**Vacuum lifting cart for glass: product brief**

**Who and why**
- City housing authorities replace windows, doors and partitions with crews of two. They buy by tender, accept each cart with test weights and repair it in their own depots.
- They need a hand-pushed cart that grips a sheet by vacuum, lifts and tilts it under power, and lets it be turned by hand.

**Load and glass**
- Working load 120 kg. Most jobs stay under 80 kg, and for those the cart should be lighter.
- Sheets from 1.6 x 0.75 m to 2.1 x 0.9 m, 5 mm thick and up.

**Handling**
- Pick up sheets lying flat on tables 700 to 850 mm high. The tables are closed to the floor in front.
- Hold a sheet upright with its centre at 1.7 m.
- Lean it back 10 degrees at any height; turn it a quarter by hand.
- Full lift within 25 s, full tilt within 20 s.
- 40 sheets a day on one charge.

**Getting about**
- Level indoor floors, building dust.
- The empty cart passes a 900 mm clear doorway.
- At most 210 kg when set up for 80 kg, and 260 kg when set up for 120 kg.

**Safety**
- Stands with 1.33 times the working load at the worst reach.
- Refuses to raise a load that could tip it, however the user has left it set up.
- Grips with twice the working load at the lowest vacuum it accepts.
- After a power failure, holds the sheet for 5 minutes, with a warning as the grip weakens. The load can be lowered without power.
- Letting go takes two deliberate actions.

**Service**
- Cups, wheels, batteries and drives change with hand tools.

**Making**
- 200 a year, by a small steel fabricator.
- No moulds or casting patterns. Its press brake cannot close a deep, narrow trough.

**Design reasoning**

**How far the glass hangs out**

The closed tables settle the layout. The wheels must stop in front of the table while the cups reach over it, so the load always hangs ahead of the front axle. Everything else follows from that overhang.

I weigh two ways of lifting. A carriage on a vertical mast keeps the reach constant, but a sheet centre at 1.7 m needs rails almost that high, or telescoping ones. A boom on a low mast needs one pivot and one cylinder, and is sawn tube. I take the boom: pivot 1,040 above the floor, 1,340 to the tilt pin, moving from 13 degrees below level to 40 above. At the top the head's centre stands at 1,040 + 1,340 sin 40° + 45 = about 1,950.

With the sheet flat, the cup faces hang 133 below the tilt pin and work from about 600 to 955 above the floor. At a 700 table the near edge of the cups lies about 1,100 ahead of the posts, and the front wheels end at 945 + 100 = 1,045. That leaves 55 of reach over the table's edge.

**Keeping it on its wheels**

The worst reach is 1,480 from the pivot, with the boom level: about 0.61 m ahead of the front axle. I estimate the bare cart at 185 kg, centred 0.41 m behind that axle. It tips at 75 kg m / 0.608 m = 123 kg. That is 1.54 times 80 kg, but only 1.03 times 120 kg.

A longer base would cure this. For 160 kg the axle has to move 65 forward, but then the wheels end at 1,110, beyond the near cups at a 700 table, and the cart no longer reaches over it. Fixed ballast would burden every light job. So the heavy setting gets a removable counterweight: twelve 12 mm plates of 4.1 kg, hung in a rack behind the rear tube. They add 49 kg x 1.047 m = 51 kg m, and the tipping load rises to 208 kg, 1.73 times 120. The surplus is for starting and stopping, which a static sum ignores.

The posts help too. Their bending stress is only about 10 MPa, yet I give them 8 mm walls. With 3 mm they would weigh 11.5 kg less at the rear, and the bare cart would tip at about 105 kg, just short of 1.33 times 80.

A user may forget plates, so no hand switch chooses the limit. A rod bolts the stack to an anchor through a sprung draw plate that carries an inductive sensor. The rod's shoulder seats at a stack of 140. Twelve plates make 144, so the draw plate comes home and its sensor stands 2 from the foremost plate. Eleven make 132 and leave a gap of 10, beyond the sensor's range of 4. A load pin in the lift cylinder's foot stops raising and tilting at 5.0 kN, or at 6.6 kN while the sensor sees the full stack. A broken sensor cable leaves the lower limit.

**Two cylinders**

With 120 kg at 1.48 m and the boom's and head's own weight, the pivot needs about 2.4 kN m. At level the lift cylinder has a lever of 389, so it pushes about 6.2 kN. At the lowest lift the lever shrinks to 363 and the force rises to about 6.5 kN, just under the 6.6 at which the load pin stops it.

Screw drives would hold by friction, but they are awkward to lower without power. I buy compact electro-hydraulic cylinders: lock valves hold the load, relief valves end the stroke, and a screw lets the load down by hand. At 2.5 degrees a second the lift cylinder delivers about 110 W from a 350 W unit.

Tilt needs about 195 N m at most (120 kg at 140, plus the head). At its shortest lever, 50, the second cylinder gives 6 kN x 0.05 = 300 N m.

The boom is two tubes, 60 high and 50 wide, with 3 mm walls, joined by cross beams that hold one end of each cylinder. Load and own weight give each tube about 0.87 kN m at the lift beam, some 85 MPa in S235. Two bought pillow blocks of 25 bore carry about 2.4 kN each.

**Eight cups and a quarter turn**

Grip does not set the number of cups. Eight lips of 212 inside diameter at 60 kPa press with 16.9 kN; at a friction of 0.3 that holds 5.1 kN, 4.3 times the load. Sag does. With only the inner four cups, a 2.1 m sheet of 5 mm glass overhangs 714 and droops 5.5 mm when flat. With outer cups at 600 from the middle it overhangs 344 and droops 0.3. The price is a smallest sheet of 1,435 x 675, as all cups share one circuit. One torn hose would drop the sheet, so the cups must be split crosswise into two circuits, separate from the pump on, each with its own check valve and sensor. Each still holds 4.3 / 2 = 2.15 times the load, if tests bear out the friction.

The head turns on a 30 mm spindle in dry bushes. If the sheet jams, the tilt cylinder can stall at 7.2 kN x 130 = 940 N m, which gives 360 MPa in the journal, so the spindle is quenched and tempered 42CrMo4. Disc springs press a friction lining with 5.5 kN for a brake of 75 N m. That is only 6% above the 71 N m of 120 kg gripped 60 off centre, so the lining's friction, assumed at 0.4, has to be measured before the brake is trusted with the index pin out.

**Vacuum, current and warning**

The pump evacuates a two-litre tank through a check valve, and a filter keeps dust out. Releasing means pressing a catch, then sliding the valve's sleeve. A sensor on the head watches the cups themselves. Below 60 kPa of vacuum at "grip", a sounder with its own battery starts, and raising and tilting stop.

Two 12 V, 28 Ah batteries feed the cart. A full lift and tilt, there and back, takes (11 A x 42 s + 14 A x 30 s) / 3,600 = 0.25 Ah. Forty sheets, the contactors and the pump come to about 14 Ah. The loom climbs between the posts; hose and tilt cable follow the right boom tube, and the hose passes the tilt joint in a slack bight.

**Making and assembling 200 a year**

Frames are mostly sawn S235 box tube and laser-cut plate, MIG welded in jigs. Bores that must line up are reamed or bored after welding. The boxes are folded DC01; the grey one gets a flat welded side, as the brake cannot close it. Pins, spindle and the tilt joint's bronze bushes are turned. Casters, bearings, cylinders, cups and valves are bought.

After painting, the casters go on first, then the switches for the two cylinders and the counterweight's lock, boom and shaft, cylinders, tilt bracket, head, boxes and slide valve. Hoses and cables are laid before the boxes are closed, and the battery fuse is bolted in last. Cylinders come off with one pin at each eye, cups with six screws, casters with four bolts.

**Against the brief**

- Load: 120 kg with the plates, 80 kg without; not shown yet. The pin's limits lie only 1 or 2% above these loads, which rest on estimated weights, so they need careful setting, and a sheet gripped off centre may trip them near the lowest lift. Before release the limits must be made to follow the boom's angle, with a sensor at the pivot.
- Sheets: met, from 1,435 x 675; the head is laid out for 2,350 x 1,000.
- Tables: met, 600 to 955, with the wheels outside. At 700, a 0.9 m sheet that ends at the table's edge is gripped 55 off centre.
- Upright centre at 1.7 m: met, 1.95 m.
- Lean: met, 12 degrees at the lowest lift and more above. Quarter turn: met, pinned at both ends, once the centre of a 2.1 x 0.9 m sheet is more than √(1,050² + 450²) = 1,142 up, so that its corner clears the floor.
- Times: 21 and 15 s, to be tested. Forty sheets: met on paper at half the charge, to be tested.
- Doorway: met with the head on end, under 840 wide even with the rear casters swung outward.
- Mass: the pieces add up to about 185 kg, and 234 with the plates. Both are within the limits, but the struts, limit switches and second vacuum circuit have to fit into the 25 kg that are left; to be weighed.
- Stability: 1.54 and 1.73, to be proved with test weights.
- Overload: open, as the margin is narrow. At the very top, without plates and with the sheet leaning right back, about 119 kg can pass, against about 132 that tips the cart when that sheet is lowered through level. That sum uses estimated weights and leaves out the jolt of a stop; the angle sensor has to widen the gap.
- Grip: met on paper, 4.3 times at the assumed friction. Five-minute hold: to be tested. Warning: missed; once the power is gone the sounder runs all the time, so the gauge at the mast top has to show the grip weakening. Mechanical vacuum switches at the cups, on the sounder's battery, must add a second tone below 60 kPa. Lowering without power and two-action release: met.
- Hand tools: to be tested for room.
- Dust: the filter guards the pump, but the 20 air holes in the yellow box's floor lie open near the relay board and need a filter mat.
- Making: no made piece needs a mould or casting pattern. The yellow box, 280 wide and 220 deep, leaves (280 - 220) / √2 = 42 beside the punch's centre line at its last bend, to be checked against the fabricator's brake.

I accept some weak spots, but not those that can hurt someone. Without brakes the cart could roll away while the crew guides the glass, so the front casters, which carry most of the weight, have them: a pedal behind each wheel, with about 100 of room for a toe between its end and the rail. A dead stop from a slow walk can tip the loaded cart, so it travels slowly with the boom raised. It needs wheeled struts that spring out ahead of the front wheels and latch as it leaves a table; their length has to be worked out, and they add mass. Nothing stops a gripped overload whose support is taken away, so the struts must follow the table's front as it draws away, until they reach past the load's centre, 0.61 m or more ahead of the front axle. The cups do not reach the floor or a pallet. With the head on end and the boom well below level, the lower cups can meet the front wheels or the front tube on their way from upright to flat; the boom has to be raised first. A 2.1 m sheet reaches about 330 beyond the cups and strikes the wheels even with the boom level, so with the head on end limit switches must stop lowering and tilting toward flat before the glass touches, at angles to be worked out, and leave the way back free. Tube ends stay open, and no water trap guards the pump. In the proof load I will watch the thin rear ends of the boom tubes and the clamping of the bar extensions' bolts.

**What the model still lacks**

The model that follows doesn't have the second vacuum circuit, the vacuum switches with their second tone, the boom's angle sensor, the filter mat, the struts or the limit switches for the head on end yet, and all of them hold up its release. For the circuits I still have to work out how one sleeve vents both, and where a second tank and hose go; the places of the vacuum switches follow from that.

design.py (build123d, millimetres) builds the pieces and their assembly, and ends with product, the parts list, where each made piece names the folder of its shop programs. Its other words: bodies: what moves as one, the first standing still; joins: how the copies of a body hold; joints: a tree, each at 0 in the pose drawn; stops: copies that meet at the end of a range; loops: pins that close a linkage; followers: pushed along until they touch; rolls: how it runs on the floor; springs: their two ends; cables: drawn only; order: each copy with the way it comes from, and how far; show: about six seconds of the product at work; along: threaded on before the wire is fixed; carries: the load of its use; yearly: how many are made in a year; spec: the ratings, loads, sizes and flows of such a product; turn: leaves its place by turning; drives: what moves each axis; tools: tool points with their payload. Part 1 of 4:

FILE: design.py
"""Push-around vacuum lifter for glass and sheet: eight cups, powered lift and tilt, head turned by hand."""

import math
from collections import namedtuple

from build123d import *

# x is the operator's right, y runs forward to the cups; y = 0 lies under the posts.

Tube = namedtuple("Tube", "axis w h wall length")  # w lies along the next axis, h along the one after
Bore = namedtuple("Bore", "at along d depth kind", defaults=["drill"])  # kind: drill, ream, sink or tap
RIGHT, LEFT, FRONT, BACK, UP, DOWN = (1, 0, 0), (-1, 0, 0), (0, 1, 0), (0, -1, 0), (0, 0, 1), (0, 0, -1)
SIDES = (-1, 1)
ON_FLOOR = (Align.CENTER, Align.CENTER, Align.MIN)
TUBE_CORNER = 5  # for all walls
VENT_D = 4  # lets the hot air out of a tube that is welded shut
PLATE_T = 8
CENTRE_HOLE, CENTRE_TAPER = 3, math.tan(math.radians(30))  # the 60 degree hole for the tailstock
CLEAR = {2: 2.4, 3: 3.4, 4: 4.5, 5: 5.5, 6: 6.6, 8: 9, 10: 11, 12: 13}
G18, G14 = 9.73, 13.16  # ISO 228 pipe threads G1/8 and G1/4
PITCH = {2: 0.4, 3: 0.5, 4: 0.7, 5: 0.8, 6: 1, 8: 1.25, 12: 1.75, 16: 2, G18: 0.907, G14: 1.337}
HEX = {5: (8, 3.5), 6: (10, 4), 10: (16, 6.4), 12: (18, 7.5)}  # ISO 4017: across flats, head
LOCK_NUT = {4: (7, 3.2, 5), 6: (10, 5.2, 7), 10: (16, 8.4, 11.4), 12: (18, 10.8, 14.4), 16: (24, 14.8, 19.6)}  # ISO 7040: across flats, hexagon, overall
WASHER = {12: (13, 24, 2.5), 16: (17, 30, 3)}  # ISO 7089
RIVET_D, RIVET_HEAD, RIVET_L, RIVET_THREAD = 9, 12, 17, 9  # countersunk blind rivet nut M6, for the thin walls of rails and bearers
CLINCH = {3: (4.2, 6.3, 1.5), 4: (5.4, 7.9, 2), 5: (6.4, 8.7, 2), 6: (8.7, 11, 4)}  # shank, body, height

# Casters
WHEEL_D, WHEEL_W, TREAD_T, HUB_W, AXLE_D = 200, 50, 14, 60, 20
CASTER_H, CASTER_TOP, CASTER_TOP_T, CASTER_HOLES = 242, 114, 6, 90
CASTER_X, TRAIL, FORK_GAP, FORK_T = 255, 62, 61, 5
RACE_D, CROWN_Z, CROWN_T = 88, 218, 8
SWIVEL_ANGLES = (0, 10)
CASTER_PLATE = 120

# Base, of box tube
BASE_W, BASE_H, WHEELBASE = 550, 60, 945
BASE_Z = CASTER_H + PLATE_T
BASE_TOP = BASE_Z + BASE_H
REAR_TUBE = Tube("X", 60, BASE_H, 6, BASE_W)
FRONT_TUBE = Tube("X", 50, BASE_H, 3, BASE_W)
REAR_FACE = REAR_TUBE.w / 2
RAIL = Tube("Y", BASE_H, 50, 3, WHEELBASE - REAR_FACE - FRONT_TUBE.w / 2)
RAIL_X, RAIL_Y = (BASE_W - RAIL.h) / 2, REAR_FACE + RAIL.length / 2
SEAT, SEAT_Y = Tube("X", 50, BASE_H, 5, BASE_W - 2 * RAIL.h), 345
BEARER = Tube("Y", BASE_H, 60, 5, SEAT_Y - SEAT.w / 2 - REAR_FACE)
BEARER_X, BEARER_Y = 85, REAR_FACE + BEARER.length / 2
BOX_SCREW_Y = (52, 241)
RACK_W, RACK_Z = 390, 280
RACK_ARM, RACK_STUB = Tube("Y", 40, 40, 4, 190), Tube("Z", 40, 70, 5, 40)
RACK_BAR = Tube("X", 40, 40, 5, RACK_W - 2 * RACK_ARM.h)
RACK_X = (RACK_W - RACK_ARM.h) / 2
# The rack is the cradle of the counterweight: plates that fill its opening and hang on its arms by their shoulders
WEIGHT_PLATES, WEIGHT_T, WEIGHT_TOP, WEIGHT_DROP, WEIGHT_PLAY, WEIGHT_HOLE = 12, 12, 45, 90, 4, 30
# A rod from behind bolts the plates to an anchor under the rear tube. Its nut is the sprung draw plate, which carries the rack sensor.
# Only a full stack lets it draw that plate home: on a shorter one its shoulder seats first, and the sensor stays out of range
ANCHOR_W, ANCHOR_H, ANCHOR_T, ANCHOR_BORE, POCKET_D, POCKET_DEPTH = 70, 30, 30, 17, 23, 22
ANCHOR_Z = BASE_Z - ANCHOR_H / 2
LEAST_STACK = WEIGHT_PLATES * WEIGHT_T - 4
WEIGHT_ROD_D, WEIGHT_ROD_L, WEIGHT_ROD_AF, WEIGHT_ROD_HEAD, WEIGHT_ROD_THREAD, WEIGHT_ROD_STUD = 16, LEAST_STACK + ANCHOR_T, 30, 10, 12, 24
RELIEF_D, RELIEF_L = 9.7, 2 * PITCH[WEIGHT_ROD_THREAD]  # lets the rod's thread run through the draw plate up to its shoulder
DRAW_H, DRAW_T, DRAW_TRAVEL, DRAW_SCREWS = 25, 12, 8, 48
DRAW_FIXINGS = [(s * DRAW_SCREWS / 2, 0) for s in SIDES]
DRAW_SPRING_D, DRAW_WIRE, DRAW_COILS, DRAW_FREE, DRAW_FITTED = 22, 2, 4, 42, POCKET_DEPTH + DRAW_TRAVEL
SHOULDER_D, SHOULDER_L, SHOULDER_HEAD_D, SHOULDER_HEAD, SHOULDER_THREAD, SHOULDER_STUD = 8, DRAW_T + DRAW_TRAVEL, 13, 5.5, 6, 11  # ISO 7379
SHOULDER_TAPPED, SHOULDER_DRILLED = SHOULDER_STUD + 3, SHOULDER_STUD + 7
PROX_X, PROX_D, PROX_L, PROX_GAP, PROX_NUT_AF, PROX_NUT_T = 52, 12, 60, 2, 17, 4  # the gap is to the foremost plate, with the draw plate home

# Mast, of box tube
POST, POST_X = Tube("Z", 60, 60, 8, 750), 105
POST_TOP, POST_Z, MAST_W = BASE_TOP + POST.length, BASE_TOP + POST.length / 2, 2 * POST_X + POST.w
MAST_TIE, MAST_TIE_Z = Tube("X", 40, 40, 4, 2 * POST_X - POST.w), 587
MAST_TIE_Y = (MAST_TIE.w - POST.h) / 2
LOOM_X, LOOM_D = -50, 13
CAP_T, CAP_STRIP = 8, 34
PIVOT_Y, PIVOT_Z, PIVOT_D = 70, 1040, 25
CHEEK_OUTLINE = [(-82, -120), (-36, -120), (-24, -106), (-24, -50), (28, -22), (28, 25), (-82, 25)]  # about the pivot
HANDLE_D, HANDLE_WALL, HANDLE_L, HANDLE_Y, HANDLE_Z = 22, 2, 130, 5, 1030
GRIP_D, GRIP_L, GRIP_END, GRIP_BORE = 30, 112, 4, 21.2
CHEEK_OUT = MAST_W / 2 + PLATE_T
STUD_D, STUD_L = 16, 26  # the threaded ends of shaft and tilt pin
PIVOT_SHAFT_D, PIVOT_SHAFT_L = PIVOT_D - 0.06, 2 * CHEEK_OUT - 0.1

# Drum switches, slide valve and gauge at the mast top
SWITCH_W, SWITCH_H, SWITCH_Z, SWITCH_SCREWS, LEVER_THROW = 72, 90, 977, 32, 45
SWITCH_BACK = 3  # the wall that its screws clamp
SWITCH_Y = -(POST.h + SWITCH_W) / 2
VALVE_Z, TEE_Y, TEE_W, TEE_BACK, TEE_TOP = 984, -22, 18, 14, 16
HANGER_Y, HANGER_H, HANGER_T = -8, 40, 5  # the flat tie between the posts that carries the valve
TEE_SLOT_W, TEE_SLOT_L = 13.5, 17.5  # the valve is set against its switch by 2 each way
TEE_STUB, TEE_NUT_T, UNION_THREAD = 22, 5, 11  # the stub ends on the gasket in the union, 1 before the union meets the lock nut
UNION_Y = HANGER_Y + TEE_STUB - UNION_THREAD
VALVE_L, VALVE_HEX, SLEEVE_D, SLEEVE_L, VALVE_STROKE = 52, 9, 30, 26, 8
VALVE_PORTS = (14, 26)
CATCH_DROP, CATCH_Z, CATCH_W, CATCH_GAP, CATCH_THROW = 16.5, 47.5, 8, 0.3, 25  # the safety catch under the valve
# The snap switch beside the valve, about the pin of its lever: the sleeve lifts its roller over the last 2.5 of the way to "release"
SNAP_L, SNAP_H, SNAP_T, SNAP_SCREWS, SNAP_LEVER, SNAP_RISE, SNAP_THROW = 20, 10, 6.4, 9.5, 18, 6, 6
ROLLER_D, ROLLER_AT, ROLLER_LIFT = 4.8, 41, 1.2
SNAP_X, SNAP_AT = ROLLER_LIFT - (SLEEVE_D + ROLLER_D) / 2 - SNAP_RISE, ROLLER_AT - SNAP_LEVER
SNAP_MIDDLE = (-2 - SNAP_H / 2, 2 - SNAP_L / 2)
SNAP_HOLES = [(SNAP_MIDDLE[0], SNAP_MIDDLE[1] + s * SNAP_SCREWS / 2) for s in SIDES]
ARM_W, ARM_ROOT = 12, HANGER_Y - TEE_Y + TEE_BACK + SNAP_AT
GAUGE_D, GAUGE_T, GAUGE_Z = 60, 24, 1046

# Boom, in its own frame: y along it from the pivot
BOOM_ANGLE, BOOM_L, BOOM_X, BOOM_NOSE = 6, 1340, 108, 30
BLOCK_H, BLOCK_L, BLOCK_W, BLOCK_FOOT, BLOCK_R, BLOCK_BOLTS = 36.5, 140, 38, 15, 35, 105  # pillow block UCP205
RING_D, RING_W, RING_BACK, RING_SCREW_Z = 34, 34.1, 14.3, 15.5  # insert UC205; one of its two set screws is drawn
END_PLATE_W, END_PLATE_L, END_PLATE_T = 50, 150, 10
BOOM_START = BLOCK_H + END_PLATE_T
BOOM_TUBE = Tube("Y", 60, 50, 3, BOOM_L + BOOM_NOSE - BOOM_START)
BOOM_MID = BOOM_START + BOOM_TUBE.length / 2
BOOM_IN, BOOM_OUT, BOOM_TOP = BOOM_X - BOOM_TUBE.h / 2, BOOM_X + BOOM_TUBE.h / 2, BOOM_TUBE.w / 2
BOOM_TIE, BOOM_TIE_Y = Tube("X", 40, 40, 3, 2 * BOOM_IN), 95
LIFT_BEAM, LIFT_BEAM_Y = Tube("X", 50, 50, 4, 2 * BOOM_OUT), 375
TILT_BEAM, TILT_BEAM_Y = Tube("X", 50, 50, 4, 2 * BOOM_IN), 875
LUG_W, LUG_GAP, LUG_H, FOOT_LUG_H, TILT_LUG_H, EYE_BORE = 44, 42, 32, 55, 72, 16
LUG_TOE = 22  # spreads the tall lugs' feet along the spine
LUG_OUT = LUG_GAP / 2 + PLATE_T
CLEVIS_D, CLEVIS_L, CLEVIS_AF, CLEVIS_HEAD, CLEVIS_THREAD, CLEVIS_STUD = EYE_BORE - 0.1, 2 * LUG_OUT - 0.1, 22, 8, 12, 21
LOAD_HEAD_D, LOAD_HEAD_L, FLAG_T, FLAG_SCREW = 24, 14, 3, 26  # the load pin in the lift cylinder's foot; its flag keeps it from turning
TIE_STRAPS_Y = (345, 925, 1245)
STRAP_W, STRAP_T, STRAP_TAIL = 5, 1.2, 50

# Tilt bracket, in its own frame: the tilt pin at the origin, y toward the sheet
TILT_ANGLE = 23.5
BUSH_BORE, BUSH_SEAT, BUSH_L, BUSH_FLANGE_D, BUSH_FLANGE_T = 20, 25, 15, 32, 3
BUSH_D, JOURNAL_D = BUSH_SEAT + 0.06, BUSH_BORE - 0.13  # pressing closes the bore by 0.05 and zinc takes 0.02, which leaves 0.06 for grease
KNUCKLE_W, KNUCKLE_L = 40, 2 * (BOOM_IN - BUSH_FLANGE_T) - 1
TILT_PIN_L = 2 * BOOM_OUT - 0.1
CRUSH_D, CRUSH_L = 30, BOOM_TUBE.h - 2 * BOOM_TUBE.wall  # the sleeve in each boom tip
SPINE, SPINE_FOOT = Tube("Z", 70, 35, 4, 225), -30
SPINE_BACK, SPINE_FRONT, SPINE_Z = KNUCKLE_W / 2, KNUCKLE_W / 2 + SPINE.h, SPINE_FOOT + SPINE.length / 2
SPINDLE_Z, ROD_LUG_Z, INDEX_R = 45, 120, 120
# Spindle, flange and centre plate bear the tilt cylinder's stall at its longest lever, 7.2 kN x 130 = 940 N m: 360 MPa in the journal
DRY_BORE, DRY_SEAT, DRY_L, DRY_FLANGE_D, DRY_FLANGE_T = 30, 34, 14, 42, 2  # flanged wrapped bush, ISO 3547
SPINDLE_D, SPINDLE_FILLET, PILOT_SINK = DRY_BORE - 0.06, 3, 3.5
SPINDLE_FLANGE_D, SPINDLE_FLANGE_T, SPINDLE_PCD, SPINDLE_SCREWS = 75, 9, 58, 6
SPINDLE_FIXINGS = [(SPINDLE_PCD / 2 * math.cos(k * math.tau / SPINDLE_SCREWS), SPINDLE_PCD / 2 * math.sin(k * math.tau / SPINDLE_SCREWS)) for k in range(SPINDLE_SCREWS)]
# The journal ends inside the rear bush, so that the nut bears on the disc springs alone. With 5.5 kN they press the head's lining onto the
# boss's flange (0.4 at a radius of 30.6) and the washer onto the rear bush (0.08 at 18): no end float, and a brake of 75 N m
BOSS_D, BOSS_L, SEAT_LEAD, BRAKE_D, BRAKE_T, LINING_BORE, LINING_T = 45, 43, 1, 75, 3, 45, 3
BOSS_FRONT, HEAD_GAP = SPINE_FRONT + BRAKE_T, BRAKE_T + LINING_T
THRUST_AT = PLATE_T + LINING_T + BOSS_L + DRY_FLANGE_T
SPINDLE_L, SPINDLE_STUD = THRUST_AT - 1.5, 36
THRUST_WASHER = (17, 45, 6)  # DIN 6340
SPRING_DISCS, SPRING_DISC, DISC_FREE, DISC_FITTED = 3, (16.3, 31.5, 2), 2.75, 2.25  # DIN 2093: bore, outside, thickness; heights
CASTLE_AF, CASTLE_HEX, CASTLE_H, CASTLE_CROWN, CASTLE_SLOT = 24, 13, 19, 22, 4.5  # DIN 935 M16
CASTLE_AT = THRUST_AT + THRUST_WASHER[2] + SPRING_DISCS * DISC_FITTED
SPLIT_HOLE, SPLIT_WIRE, SPLIT_AT = 4, 3.7, CASTLE_AT + CASTLE_HEX + 2.25  # ISO 1234
INDEX_D, INDEX_BODY, INDEX_OUT, INDEX_PULL, INDEX_STEM, INDEX_THREAD = 12, 35, 15, 12, 6, 12
INDEX_PIN_D, INDEX_HOLE = INDEX_D - 0.1, 12.7
GUIDE_D, GUIDE_L, GUIDE_CHAMBER = 22, 50, 10
SPRING_D, SPRING_WIRE, SPRING_COILS, SPRING_FREE, SPRING_FITTED = 9, 0.8, 9, 36, 26
KNOB_D, KNOB_NECK = 32, 14
STOP_W, STOP_L, STOP_GAP = 20, 20, 0.15  # the block is welded on against a feeler gauge, so that the pin drops in at both stops
STOP_AT = (SPINE.w + STOP_W) / 2 + STOP_GAP
OVERRUN = math.degrees(STOP_GAP / (STOP_AT + STOP_W / 2))

# Head, in its own frame: the origin lies on the spindle, in the back face of the frame
BAR, ROW_Z, BAR_END = Tube("X", 40, 40, 2, 800), 220, 660
EXTENSION = Tube("X", BAR.w, BAR.h, BAR.wall, BAR_END - BAR.length / 2)
SPIGOT, PLUG_D, PLUGS_AT = Tube("X", 35, 35, 3, 160), 10, (20, 60)
SPIGOT_SCREW = 40
SPIGOT_Y = BAR.w - BAR.wall - SPIGOT.w / 2
UPRIGHT = Tube("Z", 40, 40, 3, 2 * ROW_Z - BAR.h)
HEAD_TIE = Tube("X", 40, 40, 3, 2 * INDEX_R - UPRIGHT.w)
BAR_HOLE_D = 22
CUP_X = (-600, -230, 230, 600)
DISC_D, DISC_W, DISC_WAIST, DISC_SHOULDER, DISC_T = 150, 118, 92, 38, 4
CUP_D, CUP_H, CUP_LIP, CUP_ROOM, CUP_PCD, CUP_PORT, CUP_THREAD = 235, 28, 106, 7, 124, 36, 12
CUP_SCREWS = [(CUP_PCD / 2 * math.cos(math.radians(a)), CUP_PCD / 2 * math.sin(math.radians(a))) for a in (45, 90, 135, 225, 270, 315)]
PORT_CLEAR, DISC_HOLE = 18, 8
CUP_BACK = BAR.w + DISC_T
CUP_FACE = CUP_BACK + CUP_H
MANIFOLD_L, MANIFOLD_H, MANIFOLD_T, MANIFOLD_PORT = 70, 26, 18, 8
MANIFOLD_SCREWS = [(28 * s, -8.5 * s) for s in SIDES]
GROMMET_AT, GROMMET_D, GROMMET_BORE, GROMMET_LIP = 68, 20, 14, 2  # low on the left of the centre plate, where it turns clear of spine and boom
SENSOR_D, SENSOR_L = 16, 42
HOSE_D, FEED_HOSE_D, SENSOR_CABLE_D, FITTING_H, FITTING_ARM = 8, 12, 4, 22, 18
SHEET_L, SHEET_H, SHEET_T, SHEET_Z = 2350, 1000, 5, -95

Ram = namedtuple("Ram", "closed stroke")
LIFT_RAM, TILT_RAM = Ram(485, 350), Ram(367, 220)
BARREL_D, GLAND_D, GLAND_L, BORE_D, ROD_D, PISTON_L, ROD_GUIDE = 50, 54, 42, 40, 22, 20, 28
EYE_W, FOOT_EYE_D, ROD_EYE_D, ROD_NECK = 41, 36, 32, 42
PACK_Z, PACK_W, OIL_TANK_Y, VALVE_BLOCK_Y, MOTOR_Y, MOTOR_END = 78, 76, 40, 135, 160, 268

# Yellow vacuum box, in its own frame: the origin lies under the middle of its floor
VAC_W, VAC_L, VAC_H, VAC_T, SPACER_D, SPACER_H = 280, 310, 220, 2, 16, 6
BOX_BACK = 36
VAC_X, VAC_Y, VAC_Z = 205, BOX_BACK + VAC_L / 2, BASE_TOP + SPACER_H
VAC_SCREWS = [(x - VAC_X, y - VAC_Y) for x in (BEARER_X, RAIL_X) for y in BOX_SCREW_Y]
LID_PLAY, LID_FLANGE, LID_SCREW_DOWN, LID_SCREWS_Y = 0.4, 20, 12, (-114, 0)
END_TOP, SIDE_TOP = VAC_H - VAC_T, VAC_H - VAC_T - 1  # the lid lies on the end walls, and its flanges hang outside the sides
PANEL_Z, SOCKET_Y, DIAL_Y, STOP_Y, RUN_Y, LAMP_Y = 157, -113, -58, 2, 60, 115
PANEL_D, SOCKET_D, CABLE_GLAND_D, PANEL_NUT_T = 22, 16, 20, 5  # IEC 60947-5-1 panel holes of 22.3
DIAL_BODY_D, DIAL_FLANGE_D, DIAL_PCD, DIAL_FACE_D = 42, 62, 53, 42
DIAL_SCREWS = [(DIAL_PCD / 2 * math.cos(math.radians(a)), DIAL_PCD / 2 * math.sin(math.radians(a))) for a in (90, 210, 330)]
FILTER_X, FILTER_Z, FILTER_L = 98, 127, 62
GLANDS_AT = [(-85, 144), (-85, 60), (-40, 60), (0, 60)]  # battery cable, loom, lift motor cable and load pin cable
RACK_GLAND_AT = (40, 60)
ISOLATOR_AT = (-30, 175)
SOUNDER_AT, SOUNDER_D, SOUNDER_OUT, SOUNDER_IN = (-125, 176), 40, 22, 28  # on the inner wall, where the operator hears and sees it between the posts
TANK_AT, TANK_D, TANK_WALL, TANK_H, TANK_FOOT, TANK_SCREWS, TANK_TOP_D, TANK_PORTS = (-37.5, 71), 140, 3, 145, 148, 128, 152, 56
PUMP_AT, PUMP_SCREWS, PUMP_FOOT = (94, 80), (62, 80), 12
BOARD_AT, BOARD_L, BOARD_W, BOARD_T, BOARD_SCREWS, STANDOFF_L = (70, -76), 116, 104, 1.6, (102, 94), 10
BOARD_HOLES = [(k * BOARD_SCREWS[0] / 2, s * BOARD_SCREWS[1] / 2) for s in SIDES for k in (-1, 0, 1)]
PLUGS = {
    "supply": (-48, 33), "pump": (15, 44), "vacuum switch": (28, 44), "run": (41, 44), "stop": (50, 33), "coil": (50, 19),
    "permit": (50, 3), "key": (50, -28), "sensor": (-10, 11), "lamp": (-1, -2), "charger": (-13, -2), "battery": (-48, -2),
    "sounder": (50, -11), "valve": (47.5, -20), "load": (30, -34), "rack": (37, -27.5),
}
AIR_AT, AIR_D, AIR_PITCH = (78, -16), 8, 12  # holes in the overhanging floor for the pump's exhaust
CONTACTORS_AT, CONTACTOR_SCREWS = [(-72, -42), (-26, -74)], 56  # for both drives, and for raising and tilting
STRIP_AT, STRIP_WAYS, STRIP_PITCH, STRIP_SCREWS, STRIP_H = (-47, -115), 6, 14, 102, 16

# Grey battery box, likewise
BAT_W, BAT_L, BAT_H, BAT_T, BAT_FLANGE = 200, 410, 175, 1.5, 26
BAT_X, BAT_Y = -173, BOX_BACK + BAT_L / 2
BAT_SCREWS = [(-x - BAT_X, y - BAT_Y) for x in (BEARER_X, RAIL_X) for y in BOX_SCREW_Y]
DOOR_MARGIN, LOCK_X, CAM_OVERLAP = 22, -35, 6
HINGE_L, HINGE_LEAF, HINGE_T, HINGE_R, HINGE_HOLE, HINGE_SCREWS, HINGE_Y = 50, 25, 1.5, 3, 17, 30, 90
HINGE_X, HINGE_Z = BAT_W / 2 + HINGE_R, BAT_H - HINGE_R
HINGE_FIXINGS = [s * HINGE_Y + k * HINGE_SCREWS / 2 for s in SIDES for k in SIDES]
LOUVRE_L, LOUVRE_W, LOUVRE_H, LOUVRE_PITCH, LOUVRES, LOUVRE_Z = 62, 11, 4, 19, 6, 26
BAT_GLAND_AT = (-135, 150)
CELL_W, CELL_L, CELL_H, CELL_X, CELL_GAP, POLE_X, POLE_IN, POLE_H = 166, 175, 125, 10, 14, 60, 8, 2
CLAMP_W, CLAMP_L, CLAMP_T, CLAMP_SCREWS = 70, 90, 5, 44
CELL_TOP, POLE_Y = BAT_T + CELL_H, CELL_GAP / 2 + POLE_IN

# Holes of the tubes, each about its own middle
RAIL_BORES = [Bore((0, y - RAIL_Y, RAIL.w / 2), DOWN, RIVET_D, RAIL.wall, "sink") for y in BOX_SCREW_Y]
BEARER_BORES = [Bore((0, y - BEARER_Y, BEARER.w / 2), DOWN, RIVET_D, BEARER.wall, "sink") for y in BOX_SCREW_Y]
POST_BORES = [Bore((s * SWITCH_SCREWS / 2, -POST.h / 2, SWITCH_Z - POST_Z), FRONT, 5, POST.wall, "tap") for s in SIDES]
BOOM_BORES = [Bore((-BOOM_TUBE.h / 2, BOOM_L - BOOM_MID, 0), RIGHT, BUSH_BORE, BOOM_TUBE.h, "ream")]
KNUCKLE_BORES = [Bore((-KNUCKLE_L / 2, 0, 0), RIGHT, BUSH_SEAT, KNUCKLE_L, "ream")]
SPINE_BORES = [Bore((0, -SPINE.h / 2, z - SPINE_Z), FRONT, d + 0.2, SPINE.h) for z, d in ((SPINDLE_Z, BOSS_D), (SPINDLE_Z + INDEX_R, GUIDE_D))]
BAR_BORES = [Bore((INDEX_R, -BAR.w / 2, 0), FRONT, BAR_HOLE_D, BAR.wall), *(Bore((s * (BAR.length / 2 - SPIGOT_SCREW), SPIGOT_Y - BAR.w / 2, BAR.h / 2), DOWN, CLEAR[6], BAR.h) for s in SIDES)]
EXTENSION_BORES = [Bore((x - EXTENSION.length / 2, BAR.w / 2, 0), BACK, PLUG_D, BAR.wall) for x in PLUGS_AT]
SPIGOT_BORES = [Bore((-SPIGOT_SCREW, 0, SPIGOT.h / 2), DOWN, CLEAR[6], SPIGOT.h)]
INDEX_BORES = [Bore((0, -UPRIGHT.h / 2, 0), FRONT, INDEX_HOLE, UPRIGHT.wall)]
UPRIGHT_BORES = [Bore((0, UPRIGHT.h / 2, 0), BACK, VENT_D, UPRIGHT.wall)]
MANIFOLD_BORES = [Bore((-x, HEAD_TIE.w / 2, z), BACK, 3, HEAD_TIE.wall, "tap") for x, z in MANIFOLD_SCREWS]
FLAG_BORE = Bore((0, -FLAG_SCREW, PLATE_T), DOWN, 5, PLATE_T, "tap")
ARM_BORES = [Bore((x, y, HANGER_T), DOWN, 2, HANGER_T, "tap") for x, y in SNAP_HOLES]
DRAW_BORES = [Bore((0, 0, DRAW_T), DOWN, WEIGHT_ROD_THREAD, DRAW_T, "tap"), Bore((PROX_X, 0, DRAW_T), DOWN, PROX_D + 0.5, DRAW_T), *(Bore((x, y, DRAW_T), DOWN, SHOULDER_D + 0.5, DRAW_T) for x, y in DRAW_FIXINGS)]
SPLIT_BORE = Bore((-STUD_D / 2, 0, SPLIT_AT), RIGHT, SPLIT_HOLE, STUD_D)


def vent(tube):
    return [Bore((0, 0, -tube.h / 2), UP, VENT_D, tube.wall)]


def grid(across, along):
    return [(a * across / 2, b * along / 2) for b in SIDES for a in SIDES]


def spot(point, way=UP, across=None):
    """A place whose z points that way."""
    return Plane(point, x_dir=across or (FRONT if way[0] else RIGHT), z_dir=way).location


def drill(bores):
    for hole in bores:
        with Locations(spot(hole.at, hole.along)):
            Cylinder(hole.d / 2, hole.depth, align=ON_FLOOR, mode=Mode.SUBTRACT)
            if hole.kind == "sink":
                Cone(RIVET_HEAD / 2, hole.d / 2, (RIVET_HEAD - hole.d) / 2, align=ON_FLOOR, mode=Mode.SUBTRACT)


def rod(d, z0, z1, at=(0, 0), mode=Mode.ADD):
    with Locations((*at, z0)):
        Cylinder(d / 2, z1 - z0, align=ON_FLOOR, mode=mode)


def block(x0, x1, y0, y1, z0, z1, mode=Mode.ADD):
    with Locations((x0, y0, z0)):
        Box(x1 - x0, y1 - y0, z1 - z0, align=Align.MIN, mode=mode)


def stub(d, length, point, way, mode=Mode.ADD):
    with Locations(spot(point, way)):
        Cylinder(d / 2, length, align=ON_FLOOR, mode=mode)


def hexagon(flats, z=0):
    with BuildSketch(Plane.XY.offset(z)) as section:
        RegularPolygon(flats / 2, 6, major_radius=False)
    return section.sketch


def half_section(points):
    """Radii and heights, to be revolved about z."""
    with BuildSketch(Plane.XZ) as section:
        with BuildLine():
            Polyline(*points, close=True)
        make_face()
    return section.sketch


def tube_section(tube):
    plane = {"X": Plane.YZ, "Y": Plane.ZX, "Z": Plane.XY}[tube.axis]
    with BuildSketch(plane) as section:
        RectangleRounded(tube.w, tube.h, TUBE_CORNER)
        if tube.wall >= TUBE_CORNER:
            Rectangle(tube.w - 2 * tube.wall, tube.h - 2 * tube.wall, mode=Mode.SUBTRACT)
        else:
            RectangleRounded(tube.w - 2 * tube.wall, tube.h - 2 * tube.wall, TUBE_CORNER - tube.wall, mode=Mode.SUBTRACT)
    return section.sketch


def sawn(tube, bores=()):
    with BuildPart() as piece:
        extrude(tube_section(tube), amount=tube.length / 2, both=True)
        drill(bores)
    return piece.part


def folded_section(corners, t):
    """A sheet of thickness t seen along y, by the corners of its middle line; each bend has t for its inner radius."""
    with BuildSketch(Plane.XZ) as section:
        with BuildLine():
            FilletPolyline(*corners, radius=1.5 * t)
            offset(amount=t / 2, side=Side.BOTH, kind=Kind.ARC)
        make_face()
        for end, before in ((corners[0], corners[1]), (corners[-1], corners[-2])):
            with Locations(Location(end, math.degrees(math.atan2(end[1] - before[1], end[0] - before[0])))):
                Rectangle(t, 2 * t, align=(Align.MIN, Align.CENTER), mode=Mode.SUBTRACT)
    return section.sketch


# ---------------------------------------------------------------- base and mast


def make_rear_tube():
    return sawn(REAR_TUBE)


def make_front_tube():
    return sawn(FRONT_TUBE)


def make_rail():
    return sawn(RAIL, RAIL_BORES)


def make_cylinder_seat():
    return sawn(SEAT, vent(SEAT))


def make_box_bearer():
    return sawn(BEARER, BEARER_BORES)


def make_rack_arm():
    return sawn(RACK_ARM)


def make_rack_stub():
    return sawn(RACK_STUB)


def make_rack_bar():
    return sawn(RACK_BAR, vent(RACK_BAR))


def make_weight_plate():  # 4 kg; off the cart while it carries the light sheet
    tongue = (RACK_BAR.length - WEIGHT_PLAY) / 2
    side = [(tongue, -WEIGHT_DROP), (tongue, 0), (RACK_W / 2, 0), (RACK_W / 2, WEIGHT_TOP)]
    with BuildPart() as piece:
        with BuildSketch() as outline:
            Polygon(*side, *((-x, y) for x, y in reversed(side)), align=None)
            fillet(outline.vertices(), TUBE_CORNER)
            with Locations((0, WEIGHT_TOP - WEIGHT_HOLE)), GridLocations(tongue, 0, 2, 1):
                Circle(WEIGHT_HOLE / 2, mode=Mode.SUBTRACT)
            with Locations((0, ANCHOR_Z - RACK_Z - RACK_ARM.w / 2)):
                Circle((WEIGHT_ROD_D + WEIGHT_PLAY) / 2, mode=Mode.SUBTRACT)
        extrude(amount=WEIGHT_T)
    return piece.part


def make_rod_anchor():  # z = 0 is the face that the draw plate lands on
    with BuildPart() as piece:
        block(-ANCHOR_W / 2, ANCHOR_W / 2, -ANCHOR_H / 2, ANCHOR_H / 2, -ANCHOR_T, 0)
        Hole(ANCHOR_BORE / 2)
        rod(POCKET_D, -POCKET_DEPTH, 0, mode=Mode.SUBTRACT)
        for at in DRAW_FIXINGS:
            rod(SHOULDER_THREAD, -SHOULDER_TAPPED, 0, at, Mode.SUBTRACT)
            rod(SHOULDER_THREAD - PITCH[SHOULDER_THREAD], -SHOULDER_DRILLED, 0, at, Mode.SUBTRACT)
    return piece.part


def make_draw_plate():
    with BuildPart() as piece:
        block(-ANCHOR_W / 2, PROX_X + 1.5 * PROX_D, -DRAW_H / 2, DRAW_H / 2, 0, DRAW_T)
        drill(DRAW_BORES)
    return piece.part


def make_draw_spring():
    return ring(DRAW_SPRING_D - 2 * DRAW_WIRE, DRAW_SPRING_D, DRAW_FITTED)


def make_weight_rod():  # while the rack is empty it is kept in the draw plate, screwed in from the front
    floor, crest, start, end = RELIEF_D / 2, WEIGHT_ROD_THREAD / 2, WEIGHT_ROD_L, WEIGHT_ROD_L + RELIEF_L
    with BuildPart() as piece:
        add(hex_pin(WEIGHT_ROD_AF, WEIGHT_ROD_HEAD, WEIGHT_ROD_D, WEIGHT_ROD_L, WEIGHT_ROD_THREAD, WEIGHT_ROD_STUD))
        revolve(half_section([(floor, start), (crest, start), (crest, end), (floor, end)]), Axis.Z, mode=Mode.SUBTRACT)
    return piece.part


def make_post():
    return sawn(POST, POST_BORES)


def make_mast_tie():
    return sawn(MAST_TIE, vent(MAST_TIE))


def make_caster_plate():
    with BuildPart() as piece:
        with BuildSketch():
            RectangleRounded(CASTER_PLATE, CASTER_PLATE, 6)
            with GridLocations(CASTER_HOLES, CASTER_HOLES, 2, 2):
                Circle(CLEAR[10] / 2, mode=Mode.SUBTRACT)
        extrude(amount=PLATE_T)
    return piece.part


def make_mast_cap():
    with BuildPart() as piece:
        with BuildSketch() as outline:
            Rectangle(MAST_W, POST.h)
            with Locations((0, -CAP_STRIP)):
                Rectangle(MAST_TIE.length, POST.h, mode=Mode.SUBTRACT)
            fillet(outline.vertices(), TUBE_CORNER)
        extrude(amount=CAP_T)
    return piece.part


def make_valve_hanger():
    with BuildPart() as piece:
        with BuildSketch():
            Rectangle(MAST_TIE.length, HANGER_H)
            SlotOverall(TEE_SLOT_L, TEE_SLOT_W, mode=Mode.SUBTRACT)
        extrude(amount=HANGER_T)
    return piece.part


def make_switch_arm():
    with BuildPart() as piece:
        with BuildSketch() as outline:
            with Locations((SNAP_MIDDLE[0], ARM_ROOT)):
                Rectangle(ARM_W, ARM_ROOT - SNAP_MIDDLE[1] + SNAP_L / 2, align=(Align.CENTER, Align.MAX))
            fillet(outline.vertices().group_by(Axis.Y)[0], 3)
        extrude(amount=HANGER_T)
        drill(ARM_BORES)
    return piece.part


def make_pivot_cheek():
    with BuildPart() as piece:
        with BuildSketch() as outline:
            Polygon(*CHEEK_OUTLINE, align=None)
            fillet(outline.vertices(), 6)
            Circle(PIVOT_D / 2, mode=Mode.SUBTRACT)
        extrude(amount=PLATE_T)
    return piece.part


def make_handle():
    with BuildPart() as piece:
        with BuildSketch():
            Circle(HANDLE_D / 2)
            Circle(HANDLE_D / 2 - HANDLE_WALL, mode=Mode.SUBTRACT)
        extrude(amount=HANDLE_L)
    return piece.part


def stud_end(shank, z, thread=STUD_D, length=STUD_L, centred=False):
    """From a shank at z over its shoulder to the tip; the thread runs out under the washer."""
    lead, tip = 0.75 * PITCH[thread], z + length
    face = [(CENTRE_HOLE * CENTRE_TAPER, tip), (0, tip - CENTRE_HOLE)] if centred else [(0, tip)]
    return [(shank / 2, z - 0.5), (shank / 2 - 0.5, z), (thread / 2, z), (thread / 2, tip - lead), (thread / 2 - lead, tip), *face]


def double_stud(d, length):
    with BuildPart() as piece:
        end = stud_end(d, length / 2)
        revolve(half_section([(r, -z) for r, z in reversed(end)] + end), Axis.Z)
    return piece.part


def make_pivot_shaft():
    return double_stud(PIVOT_SHAFT_D, PIVOT_SHAFT_L)


# ---------------------------------------------------------------- boom


def make_boom_tube():
    return sawn(BOOM_TUBE, BOOM_BORES)


def make_boom_sleeve():
    with BuildPart() as piece:
        Cylinder(CRUSH_D / 2, CRUSH_L)
        Hole(BUSH_BORE / 2)
    return piece.part


def make_boom_tie():
    return sawn(BOOM_TIE, vent(BOOM_TIE))


def make_lift_beam():
    return sawn(LIFT_BEAM)


def make_tilt_beam():
    return sawn(TILT_BEAM, vent(TILT_BEAM))


def make_bearing_plate():
    with BuildPart() as piece:
        with BuildSketch():
            RectangleRounded(END_PLATE_W, END_PLATE_L, 3)
            with GridLocations(0, BLOCK_BOLTS, 1, 2):
                Circle(CLEAR[12] / 2, mode=Mode.SUBTRACT)
        extrude(amount=END_PLATE_T)
    return piece.part


def lug(height, toe=0, bores=()):
    r = LUG_W / 2
    lean = math.acos(r / math.hypot(r + toe, height)) - math.atan2(height, r + toe)  # the edge from the toe runs tangent into the round top
    with BuildPart() as piece:
        with BuildSketch():
            Circle(r)
            Polygon((-r * math.cos(lean), r * math.sin(lean)), (-r - toe, -height), (r, -height), (r, 0), align=None)
            Circle(EYE_BORE / 2, mode=Mode.SUBTRACT)
        extrude(amount=PLATE_T)
        drill(bores)
    return piece.part


def make_lug():
    return lug(LUG_H)


def make_foot_lug():
    return lug(FOOT_LUG_H, bores=[FLAG_BORE])


def make_tilt_lug():
    return lug(TILT_LUG_H, LUG_TOE)


def hex_pin(flats, head, d, length, thread, stud):
    with BuildPart() as piece:
        extrude(hexagon(flats), amount=-head)
        revolve(half_section([(0, -head), (flats / 2 - 0.5, -head), (flats, -head + flats / 2 + 0.5), (0, -head + flats / 2 + 0.5)]), Axis.Z, mode=Mode.INTERSECT)
        revolve(half_section([(0, 0), (d / 2, 0), *stud_end(d, length, thread, stud, centred=True)]), Axis.Z)
    return piece.part


def make_clevis_pin():
    return hex_pin(CLEVIS_AF, CLEVIS_HEAD, CLEVIS_D, CLEVIS_L, CLEVIS_THREAD, CLEVIS_STUD)


# ---------------------------------------------------------------- tilt bracket


def make_tilt_pin():
    return double_stud(JOURNAL_D, TILT_PIN_L)


def make_knuckle():
    with BuildPart() as piece:
        Box(KNUCKLE_L, KNUCKLE_W, KNUCKLE_W)
        drill(KNUCKLE_BORES)
    return piece.part


def make_spine():
    return sawn(SPINE, SPINE_BORES)


def make_spindle_boss():
    with BuildPart() as piece:
        Cylinder(BOSS_D / 2, BOSS_L, align=ON_FLOOR)
        chamfer(piece.edges().filter_by(GeomType.CIRCLE).sort_by(Axis.Z)[-1], 0.5)
        rod(BRAKE_D, 0, BRAKE_T)
        rod(DRY_SEAT, 0, BOSS_L, mode=Mode.SUBTRACT)
        chamfer(piece.edges().filter_by(GeomType.CIRCLE).group_by(Edge.length)[0], SEAT_LEAD)
    return piece.part


def make_bush():
    bore, seat, flange = BUSH_BORE / 2, BUSH_D / 2, BUSH_FLANGE_D / 2
    with BuildPart() as piece:
        revolve(half_section([(bore, -BUSH_FLANGE_T), (flange, -BUSH_FLANGE_T), (flange, 0), (seat, 0), (seat, BUSH_L - 1), (seat - 0.4, BUSH_L), (bore + 0.5, BUSH_L), (bore, BUSH_L - 0.5)]), Axis.Z)
        chamfer(piece.edges().filter_by(GeomType.CIRCLE).group_by(Axis.Z)[0], 0.5)
    return piece.part


def make_spindle():
    flange = SPINDLE_FLANGE_D / 2
    with BuildPart() as piece:
        revolve(half_section([(0, -SPINDLE_FLANGE_T), (flange, -SPINDLE_FLANGE_T), (flange, -0.5), (flange - 0.5, 0), (SPINDLE_D / 2, 0), *stud_end(SPINDLE_D, SPINDLE_L, length=SPINDLE_STUD, centred=True)]), Axis.Z)
        fillet(piece.edges().filter_by(GeomType.CIRCLE).filter_by_position(Axis.Z, -0.1, 0.1).sort_by(Edge.length)[0], SPINDLE_FILLET)
        with Locations(*SPINDLE_FIXINGS):
            Hole(CLEAR[8] / 2)
        drill([SPLIT_BORE])
    return piece.part


def make_index_guide():
    with BuildPart() as piece:
        Cylinder(GUIDE_D / 2, GUIDE_L, align=ON_FLOOR)
        chamfer(piece.edges().filter_by(GeomType.CIRCLE).sort_by(Axis.Z)[-1], 0.5)
        rod(CLEAR[INDEX_STEM], 0, GUIDE_L, mode=Mode.SUBTRACT)
        rod(GUIDE_CHAMBER, GUIDE_L + INDEX_OUT - INDEX_BODY - SPRING_FITTED, GUIDE_L, mode=Mode.SUBTRACT)
        rod(INDEX_D, GUIDE_L + INDEX_OUT - INDEX_BODY - INDEX_PULL, GUIDE_L, mode=Mode.SUBTRACT)
    return piece.part


def make_index_pin():
    pin, stem, nose = INDEX_PIN_D / 2, INDEX_STEM / 2, GUIDE_L + INDEX_OUT
    with BuildPart() as piece:
        revolve(half_section([(0, -INDEX_THREAD), (stem - 0.7, -INDEX_THREAD), (stem, 0.7 - INDEX_THREAD), (stem, nose - INDEX_BODY), (pin, nose - INDEX_BODY), (pin, nose - 3), (pin - 1.5, nose), (0, nose)]), Axis.Z)
    return piece.part


def make_index_spring():
    with BuildPart() as piece:
        Cylinder(SPRING_D / 2, SPRING_FITTED, align=ON_FLOOR)
        rod(SPRING_D - 2 * SPRING_WIRE, 0, SPRING_FITTED, mode=Mode.SUBTRACT)
    return piece.part


# ---------------------------------------------------------------- head


def make_crossbar():
    return sawn(BAR, BAR_BORES)


def make_bar_extension():
    return sawn(EXTENSION, EXTENSION_BORES)


def make_spigot():
    return sawn(SPIGOT, SPIGOT_BORES)


def make_upright():
    return sawn(UPRIGHT, UPRIGHT_BORES)


def make_index_upright():
    return sawn(UPRIGHT, UPRIGHT_BORES + INDEX_BORES)


def make_index_tie():
    return sawn(HEAD_TIE, UPRIGHT_BORES + INDEX_BORES)


def make_manifold_tie():
    return sawn(HEAD_TIE, MANIFOLD_BORES)


def centre_blank():
    with BuildPart() as piece:
        with BuildSketch():
            RectangleRounded(HEAD_TIE.length, HEAD_TIE.length, 4)
            Circle(DRY_BORE / 2, mode=Mode.SUBTRACT)
            with Locations(*SPINDLE_FIXINGS):
                Circle(8 / 2, mode=Mode.SUBTRACT)
            with Locations((-GROMMET_AT, -GROMMET_AT)):
                Circle(GROMMET_D / 2, mode=Mode.SUBTRACT)
        extrude(amount=PLATE_T)
    return piece.part


def make_centre_plate():
    with BuildPart() as piece:
        add(centre_blank())
        Cone(DRY_BORE / 2 + PILOT_SINK, DRY_BORE / 2, PILOT_SINK, align=ON_FLOOR, mode=Mode.SUBTRACT)  # clears the spindle's fillet
    return piece.part

def make_stop_block():
    with BuildPart() as piece:
        Box(STOP_W, STOP_W, STOP_L, align=ON_FLOOR)
    return piece.part


def make_cup_plate():
    with BuildPart() as piece:
        with BuildSketch() as outline:
            Circle(DISC_D / 2)
            waist = [(DISC_W / 2, -DISC_D), (DISC_W / 2, -DISC_SHOULDER), (DISC_WAIST / 2, -BAR.h / 2), (DISC_WAIST / 2, BAR.h / 2), (DISC_W / 2, DISC_SHOULDER), (DISC_W / 2, DISC_D)]
            Polygon(*waist, *((-x, -y) for x, y in waist), align=None, mode=Mode.INTERSECT)
            fillet(outline.vertices(), 5)
            with Locations(*CUP_SCREWS):
                Circle(CLEAR[6] / 2, mode=Mode.SUBTRACT)
            with Locations((0, -CUP_PORT)):
                Circle(PORT_CLEAR / 2, mode=Mode.SUBTRACT)
            with Locations((0, CUP_PORT)):
                Circle(DISC_HOLE / 2, mode=Mode.SUBTRACT)
        extrude(amount=DISC_T)
    return piece.part


# ---------------------------------------------------------------- boxes

PANEL_HOLES = [(SOCKET_Y, PANEL_Z, SOCKET_D + 0.3), (DIAL_Y, PANEL_Z, DIAL_BODY_D + 0.5), *((y, PANEL_Z, PANEL_D + 0.3) for y in (STOP_Y, RUN_Y, LAMP_Y))]
LID_HOLES = [(y, VAC_H - LID_SCREW_DOWN, CLINCH[4][0]) for y in LID_SCREWS_Y]
INNER_HOLES = [*((y, z, CABLE_GLAND_D + 0.3) for y, z in (*GLANDS_AT, RACK_GLAND_AT)), *((y, z, PANEL_D + 0.3) for y, z in (ISOLATOR_AT, SOUNDER_AT))]
TANK_FIXINGS = [(TANK_AT[0] + x, TANK_AT[1] + y) for x, y in grid(TANK_SCREWS, TANK_SCREWS)]
PUMP_FIXINGS = [(PUMP_AT[0] + x, PUMP_AT[1] + y) for x, y in grid(*PUMP_SCREWS)]
BOARD_FIXINGS = [(BOARD_AT[0] + x, BOARD_AT[1] + y) for x, y in BOARD_HOLES]
GEAR_FIXINGS = [(at[0] + s * apart / 2, at[1]) for at, apart in (*((at, CONTACTOR_SCREWS) for at in CONTACTORS_AT), (STRIP_AT, STRIP_SCREWS)) for s in SIDES]
STANDOFF_D = 4.2
VAC_CUT = [
    *(Bore((VAC_W / 2, y, z), LEFT, d, VAC_T) for y, z, d in PANEL_HOLES + LID_HOLES),
    *(Bore((-VAC_W / 2, y, z), RIGHT, d, VAC_T) for y, z, d in INNER_HOLES + LID_HOLES),
    *(Bore((x, y, VAC_T), DOWN, CLEAR[6], VAC_T) for x, y in VAC_SCREWS),
    *(Bore((x, y, VAC_T), DOWN, CLINCH[5][0], VAC_T) for x, y in TANK_FIXINGS),
    *(Bore((x, y, VAC_T), DOWN, CLINCH[4][0], VAC_T) for x, y in PUMP_FIXINGS + GEAR_FIXINGS),
    *(Bore((VAC_W / 2, DIAL_Y + y, PANEL_Z + z), LEFT, CLINCH[3][0], VAC_T) for y, z in DIAL_SCREWS),
    *(Bore((AIR_AT[0] + AIR_PITCH * i, AIR_AT[1] + AIR_PITCH * k, VAC_T), DOWN, AIR_D, VAC_T) for i in range(5) for k in range(4)),
    *(Bore((x, y, VAC_T), DOWN, STANDOFF_D, VAC_T) for x, y in BOARD_FIXINGS),
]
LID_W, LID_L = VAC_W + 2 * (VAC_T + LID_PLAY), VAC_L
LID_CUT = [Bore((s * LID_W / 2, y, -LID_SCREW_DOWN), (-s, 0, 0), CLEAR[4], VAC_T) for s in SIDES for y in LID_SCREWS_Y]
CLAMP_FIXINGS = [(CELL_X + s * CLAMP_SCREWS / 2, 0) for s in SIDES]
BAT_CUT = [
    *(Bore((x, y, BAT_T), DOWN, CLEAR[6], BAT_T) for x, y in BAT_SCREWS),
    *(Bore((x, y, BAT_T), DOWN, CLINCH[6][0], BAT_T) for x, y in CLAMP_FIXINGS),
]

# The folded sections, by the corners of their middle lines
VAC_SIDE, LID_SIDE, BAT_SIDE, BAT_EAVE = (VAC_W - VAC_T) / 2, (LID_W - VAC_T) / 2, (BAT_W - BAT_T) / 2, BAT_H - BAT_T / 2
VAC_FOLD = [(-VAC_SIDE, SIDE_TOP), (-VAC_SIDE, VAC_T / 2), (VAC_SIDE, VAC_T / 2), (VAC_SIDE, SIDE_TOP)]
LID_FOLD = [(-LID_SIDE, -LID_FLANGE), (-LID_SIDE, -VAC_T / 2), (LID_SIDE, -VAC_T / 2), (LID_SIDE, -LID_FLANGE)]
BAT_FOLD = [(BAT_FLANGE - BAT_W / 2, BAT_EAVE), (-BAT_SIDE, BAT_EAVE), (-BAT_SIDE, BAT_T / 2), (BAT_W / 2, BAT_T / 2)]


def make_vacuum_box():
    with BuildPart() as piece:
        extrude(folded_section(VAC_FOLD, VAC_T), amount=VAC_L / 2, both=True)
        drill(VAC_CUT)
    return piece.part


def end_wall(width, top, t, corners):
    """Fills the end of a folded box; its rounded corners lie in the bends."""
    with BuildSketch() as outline:
        with Locations((0, t)):
            Rectangle(width - 2 * t, top - t, align=(Align.CENTER, Align.MIN))
        fillet(outline.vertices().sort_by(Axis.Y)[:corners], t)
    return outline.sketch


def make_vacuum_box_front():
    with BuildPart() as piece:
        extrude(end_wall(VAC_W, END_TOP, VAC_T, 2), amount=VAC_T)
    return piece.part


def make_vacuum_box_back():
    with BuildPart() as piece:
        extrude(end_wall(VAC_W, END_TOP, VAC_T, 2), amount=VAC_T)
        with Locations((FILTER_X, FILTER_Z)):
            Hole((CABLE_GLAND_D + 0.3) / 2)
    return piece.part


def make_vacuum_box_lid():
    with BuildPart() as piece:
        extrude(folded_section(LID_FOLD, VAC_T), amount=LID_L / 2, both=True)
        drill(LID_CUT)
    return piece.part


def make_spacer():
    with BuildPart() as piece:
        Cylinder(SPACER_D / 2, SPACER_H, align=ON_FLOOR)
        Hole(CLEAR[6] / 2)
    return piece.part


def make_battery_box():
    with BuildPart() as piece:
        extrude(folded_section(BAT_FOLD, BAT_T), amount=BAT_L / 2, both=True)
        drill(BAT_CUT)
    return piece.part


def louvre_hood(y, z):
    """Open along its lower edge; it falls to the sheet on the other three sides."""
    low, high, end = y - LOUVRE_W / 2, y + LOUVRE_W / 2, LOUVRE_L / 2
    with BuildPart() as hood:
        with BuildSketch(Plane.YZ):
            Polygon((low, z), (high, z), (low, z + LOUVRE_H), align=None)
        extrude(amount=end, both=True)
        with BuildSketch(Plane.XZ.offset(-y)):
            Polygon((-end, z), (end, z), (end - LOUVRE_H, z + LOUVRE_H), (LOUVRE_H - end, z + LOUVRE_H), align=None)
        extrude(amount=LOUVRE_W, both=True, mode=Mode.INTERSECT)
    return hood.part


def make_louvred_end():
    with BuildPart() as piece:
        extrude(end_wall(BAT_W, BAT_H - BAT_T, BAT_T, 4), amount=BAT_T)
        for k in range(LOUVRES):
            y = LOUVRE_Z + k * LOUVRE_PITCH
            add(louvre_hood(y, BAT_T))
            add(louvre_hood(y, 0), mode=Mode.SUBTRACT)
    return piece.part


def make_battery_box_side():  # welded in, as so deep a U would strike the brake's ram
    with BuildPart() as piece:
        with BuildSketch():
            with Locations((0, BAT_H / 2)):
                Rectangle(BAT_L, BAT_H - 2 * BAT_T)
            with Locations(*((y, HINGE_Z - HINGE_HOLE) for y in HINGE_FIXINGS)):
                Circle(CLINCH[4][0] / 2, mode=Mode.SUBTRACT)
            with Locations(BAT_GLAND_AT):
                Circle((CABLE_GLAND_D + 0.3) / 2, mode=Mode.SUBTRACT)
        extrude(amount=BAT_T)
    return piece.part


def make_battery_door():
    with BuildPart() as piece:
        with BuildSketch():
            with Locations((DOOR_MARGIN / 2, 0)):
                RectangleRounded(BAT_W - DOOR_MARGIN, BAT_L, 3)
            with Locations(*((HINGE_X - HINGE_HOLE, y) for y in HINGE_FIXINGS)):
                Circle(4 / 2, mode=Mode.SUBTRACT)
            with Locations((LOCK_X, 0)):
                Circle((PANEL_D + 0.3) / 2, mode=Mode.SUBTRACT)
        extrude(amount=BAT_T)
    return piece.part


def make_battery_clamp():
    with BuildPart() as piece:
        with BuildSketch():
            RectangleRounded(CLAMP_W, CLAMP_L, 6)
            with GridLocations(CLAMP_SCREWS, 0, 2, 1):
                Circle(CLEAR[6] / 2, mode=Mode.SUBTRACT)
        extrude(amount=CLAMP_T)
    return piece.part


def make_tank_shell():
    with BuildPart() as piece:
        with BuildSketch():
            Circle(TANK_D / 2)
            Circle(TANK_D / 2 - TANK_WALL, mode=Mode.SUBTRACT)
        extrude(amount=TANK_H)
    return piece.part


def make_tank_foot():
    with BuildPart() as piece:
        with BuildSketch():
            RectangleRounded(TANK_FOOT, TANK_FOOT, 10)
            with GridLocations(TANK_SCREWS, TANK_SCREWS, 2, 2):
                Circle(CLEAR[5] / 2, mode=Mode.SUBTRACT)
        extrude(amount=PLATE_T)
    return piece.part


def make_tank_top():  # four G1/8 ports
    with BuildPart() as piece:
        with BuildSketch():
            Circle(TANK_TOP_D / 2)
            with GridLocations(TANK_PORTS, TANK_PORTS, 2, 2):
                Circle(G18 / 2, mode=Mode.SUBTRACT)
        extrude(amount=PLATE_T)
    return piece.part


def make_relay_board():
    with BuildPart() as piece:
        with BuildSketch():
            Rectangle(BOARD_L, BOARD_W)
            with Locations(*BOARD_HOLES):
                Circle(3.2 / 2, mode=Mode.SUBTRACT)
        extrude(amount=BOARD_T)
    return piece.part


# ---------------------------------------------------------------- bought: casters and bearings


def make_tread():
    with BuildPart() as piece:
        Cylinder(WHEEL_D / 2, WHEEL_W)
        fillet(piece.edges().filter_by(GeomType.CIRCLE), 6)
        Hole(WHEEL_D / 2 - TREAD_T)
    return piece.part


def make_wheel_centre():
    rim, half = WHEEL_D / 2 - TREAD_T, WHEEL_W / 2
    side = [(AXLE_D / 2 + 0.05, HUB_W / 2), (28, HUB_W / 2), (32, 8), (rim - 10, 6), (rim - 7, half), (rim, half)]
    with BuildPart() as piece:
        revolve(half_section(side + [(r, -z) for r, z in reversed(side)]), Axis.Z)
    return piece.part


def make_axle():
    out = FORK_GAP / 2 + FORK_T
    with BuildPart() as piece:
        Cylinder(AXLE_D / 2, FORK_GAP)
        rod(12, -out, out + 14)
        extrude(hexagon(18, -out), amount=-7.5)
        extrude(hexagon(18, out), amount=11)
    return piece.part


def caster_top():
    with BuildSketch(Plane.XY.offset(CASTER_H)) as top:
        RectangleRounded(CASTER_TOP, CASTER_TOP, 10)
        with GridLocations(CASTER_HOLES, CASTER_HOLES, 2, 2):
            Circle(CLEAR[10] / 2, mode=Mode.SUBTRACT)
    return top.sketch


def fork_legs(axle_y, top, back, front):
    with BuildPart() as legs:
        with BuildSketch(Plane.YZ.offset(FORK_GAP / 2)):
            Polygon((axle_y - 17, WHEEL_D / 2), (axle_y + 17, WHEEL_D / 2), (front, top), (back, top), (back, top - 24), align=None)
            with Locations((axle_y, WHEEL_D / 2)):
                Circle(17.5)
                Circle(6, mode=Mode.SUBTRACT)
        extrude(amount=FORK_T)
        mirror(about=Plane.YZ)
    return legs.part


def make_rigid_fork():  # with its brake released; trodden down, the pedal presses on the tread
    pedal = [(-140, 140), (-80, 182), (-16, 208)]
    with BuildPart() as piece:
        extrude(caster_top(), amount=-CASTER_TOP_T)
        add(fork_legs(0, CASTER_H - CASTER_TOP_T, -32, 32))
        with BuildSketch(Plane.YZ):
            Polygon(*pedal, *((y, z + 6) for y, z in reversed(pedal)), align=None)
        extrude(amount=FORK_GAP / 2 + 1, both=True)
    return piece.part


def make_swivel_top():
    with BuildPart() as piece:
        extrude(caster_top(), amount=-CASTER_TOP_T)
        rod(RACE_D, CROWN_Z + CROWN_T + 0.1, CASTER_H - CASTER_TOP_T)
        rod(20, CROWN_Z - 1, CASTER_H)
        rod(52, CROWN_Z - 9, CROWN_Z - 0.1)
    return piece.part


def make_swivel_fork():
    out = FORK_GAP / 2 + FORK_T
    with BuildPart() as piece:
        rod(RACE_D, CROWN_Z, CROWN_Z + CROWN_T)
        block(-out, out, -40, 24, CROWN_Z, CROWN_Z + CROWN_T)
        add(fork_legs(-TRAIL, CROWN_Z, -40, 24))
        rod(20.1, CROWN_Z, CASTER_H, mode=Mode.SUBTRACT)
    return piece.part


def make_pillow_block():
    """z along the shaft, the foot toward +x."""
    with BuildPart() as piece:
        with BuildSketch():
            Circle(BLOCK_R)
            Polygon((0, -BLOCK_R + 1), (BLOCK_H, -BLOCK_R - 2), (BLOCK_H, BLOCK_R + 2), (0, BLOCK_R - 1), align=None)
        extrude(amount=12, both=True)
        with BuildSketch(Plane.YZ.offset(BLOCK_H)):
            RectangleRounded(BLOCK_L, BLOCK_W, 10)
            with GridLocations(BLOCK_BOLTS, 0, 2, 1):
                SlotOverall(19, CLEAR[12], mode=Mode.SUBTRACT)
        extrude(amount=-BLOCK_FOOT)
        revolve(half_section([(0, -20), (RING_D / 2 + 0.05, -20), (RING_D / 2 + 0.05, -7.05), (21.05, -7.05), (21.05, 7.05), (RING_D / 2 + 0.05, 7.05), (RING_D / 2 + 0.05, 20), (0, 20)]), Axis.Z, mode=Mode.SUBTRACT)
    return piece.part


def make_bearing_ring():
    with BuildPart() as piece:
        rod(RING_D, -RING_BACK, RING_W - RING_BACK)
        rod(42, -7, 7)
        Hole(PIVOT_D / 2)
        stub(6, RING_D, (0, 0, RING_SCREW_Z), BACK, Mode.SUBTRACT)
    return piece.part


def make_dry_bush():
    bore, seat, flange = DRY_BORE / 2, DRY_SEAT / 2 + 0.02, DRY_FLANGE_D / 2
    with BuildPart() as piece:
        revolve(half_section([(bore + 1, -DRY_FLANGE_T), (flange, -DRY_FLANGE_T), (flange, 0), (seat, 0), (seat, DRY_L - 1), (seat - 0.4, DRY_L), (bore, DRY_L), (bore, 1 - DRY_FLANGE_T)]), Axis.Z)
    return piece.part
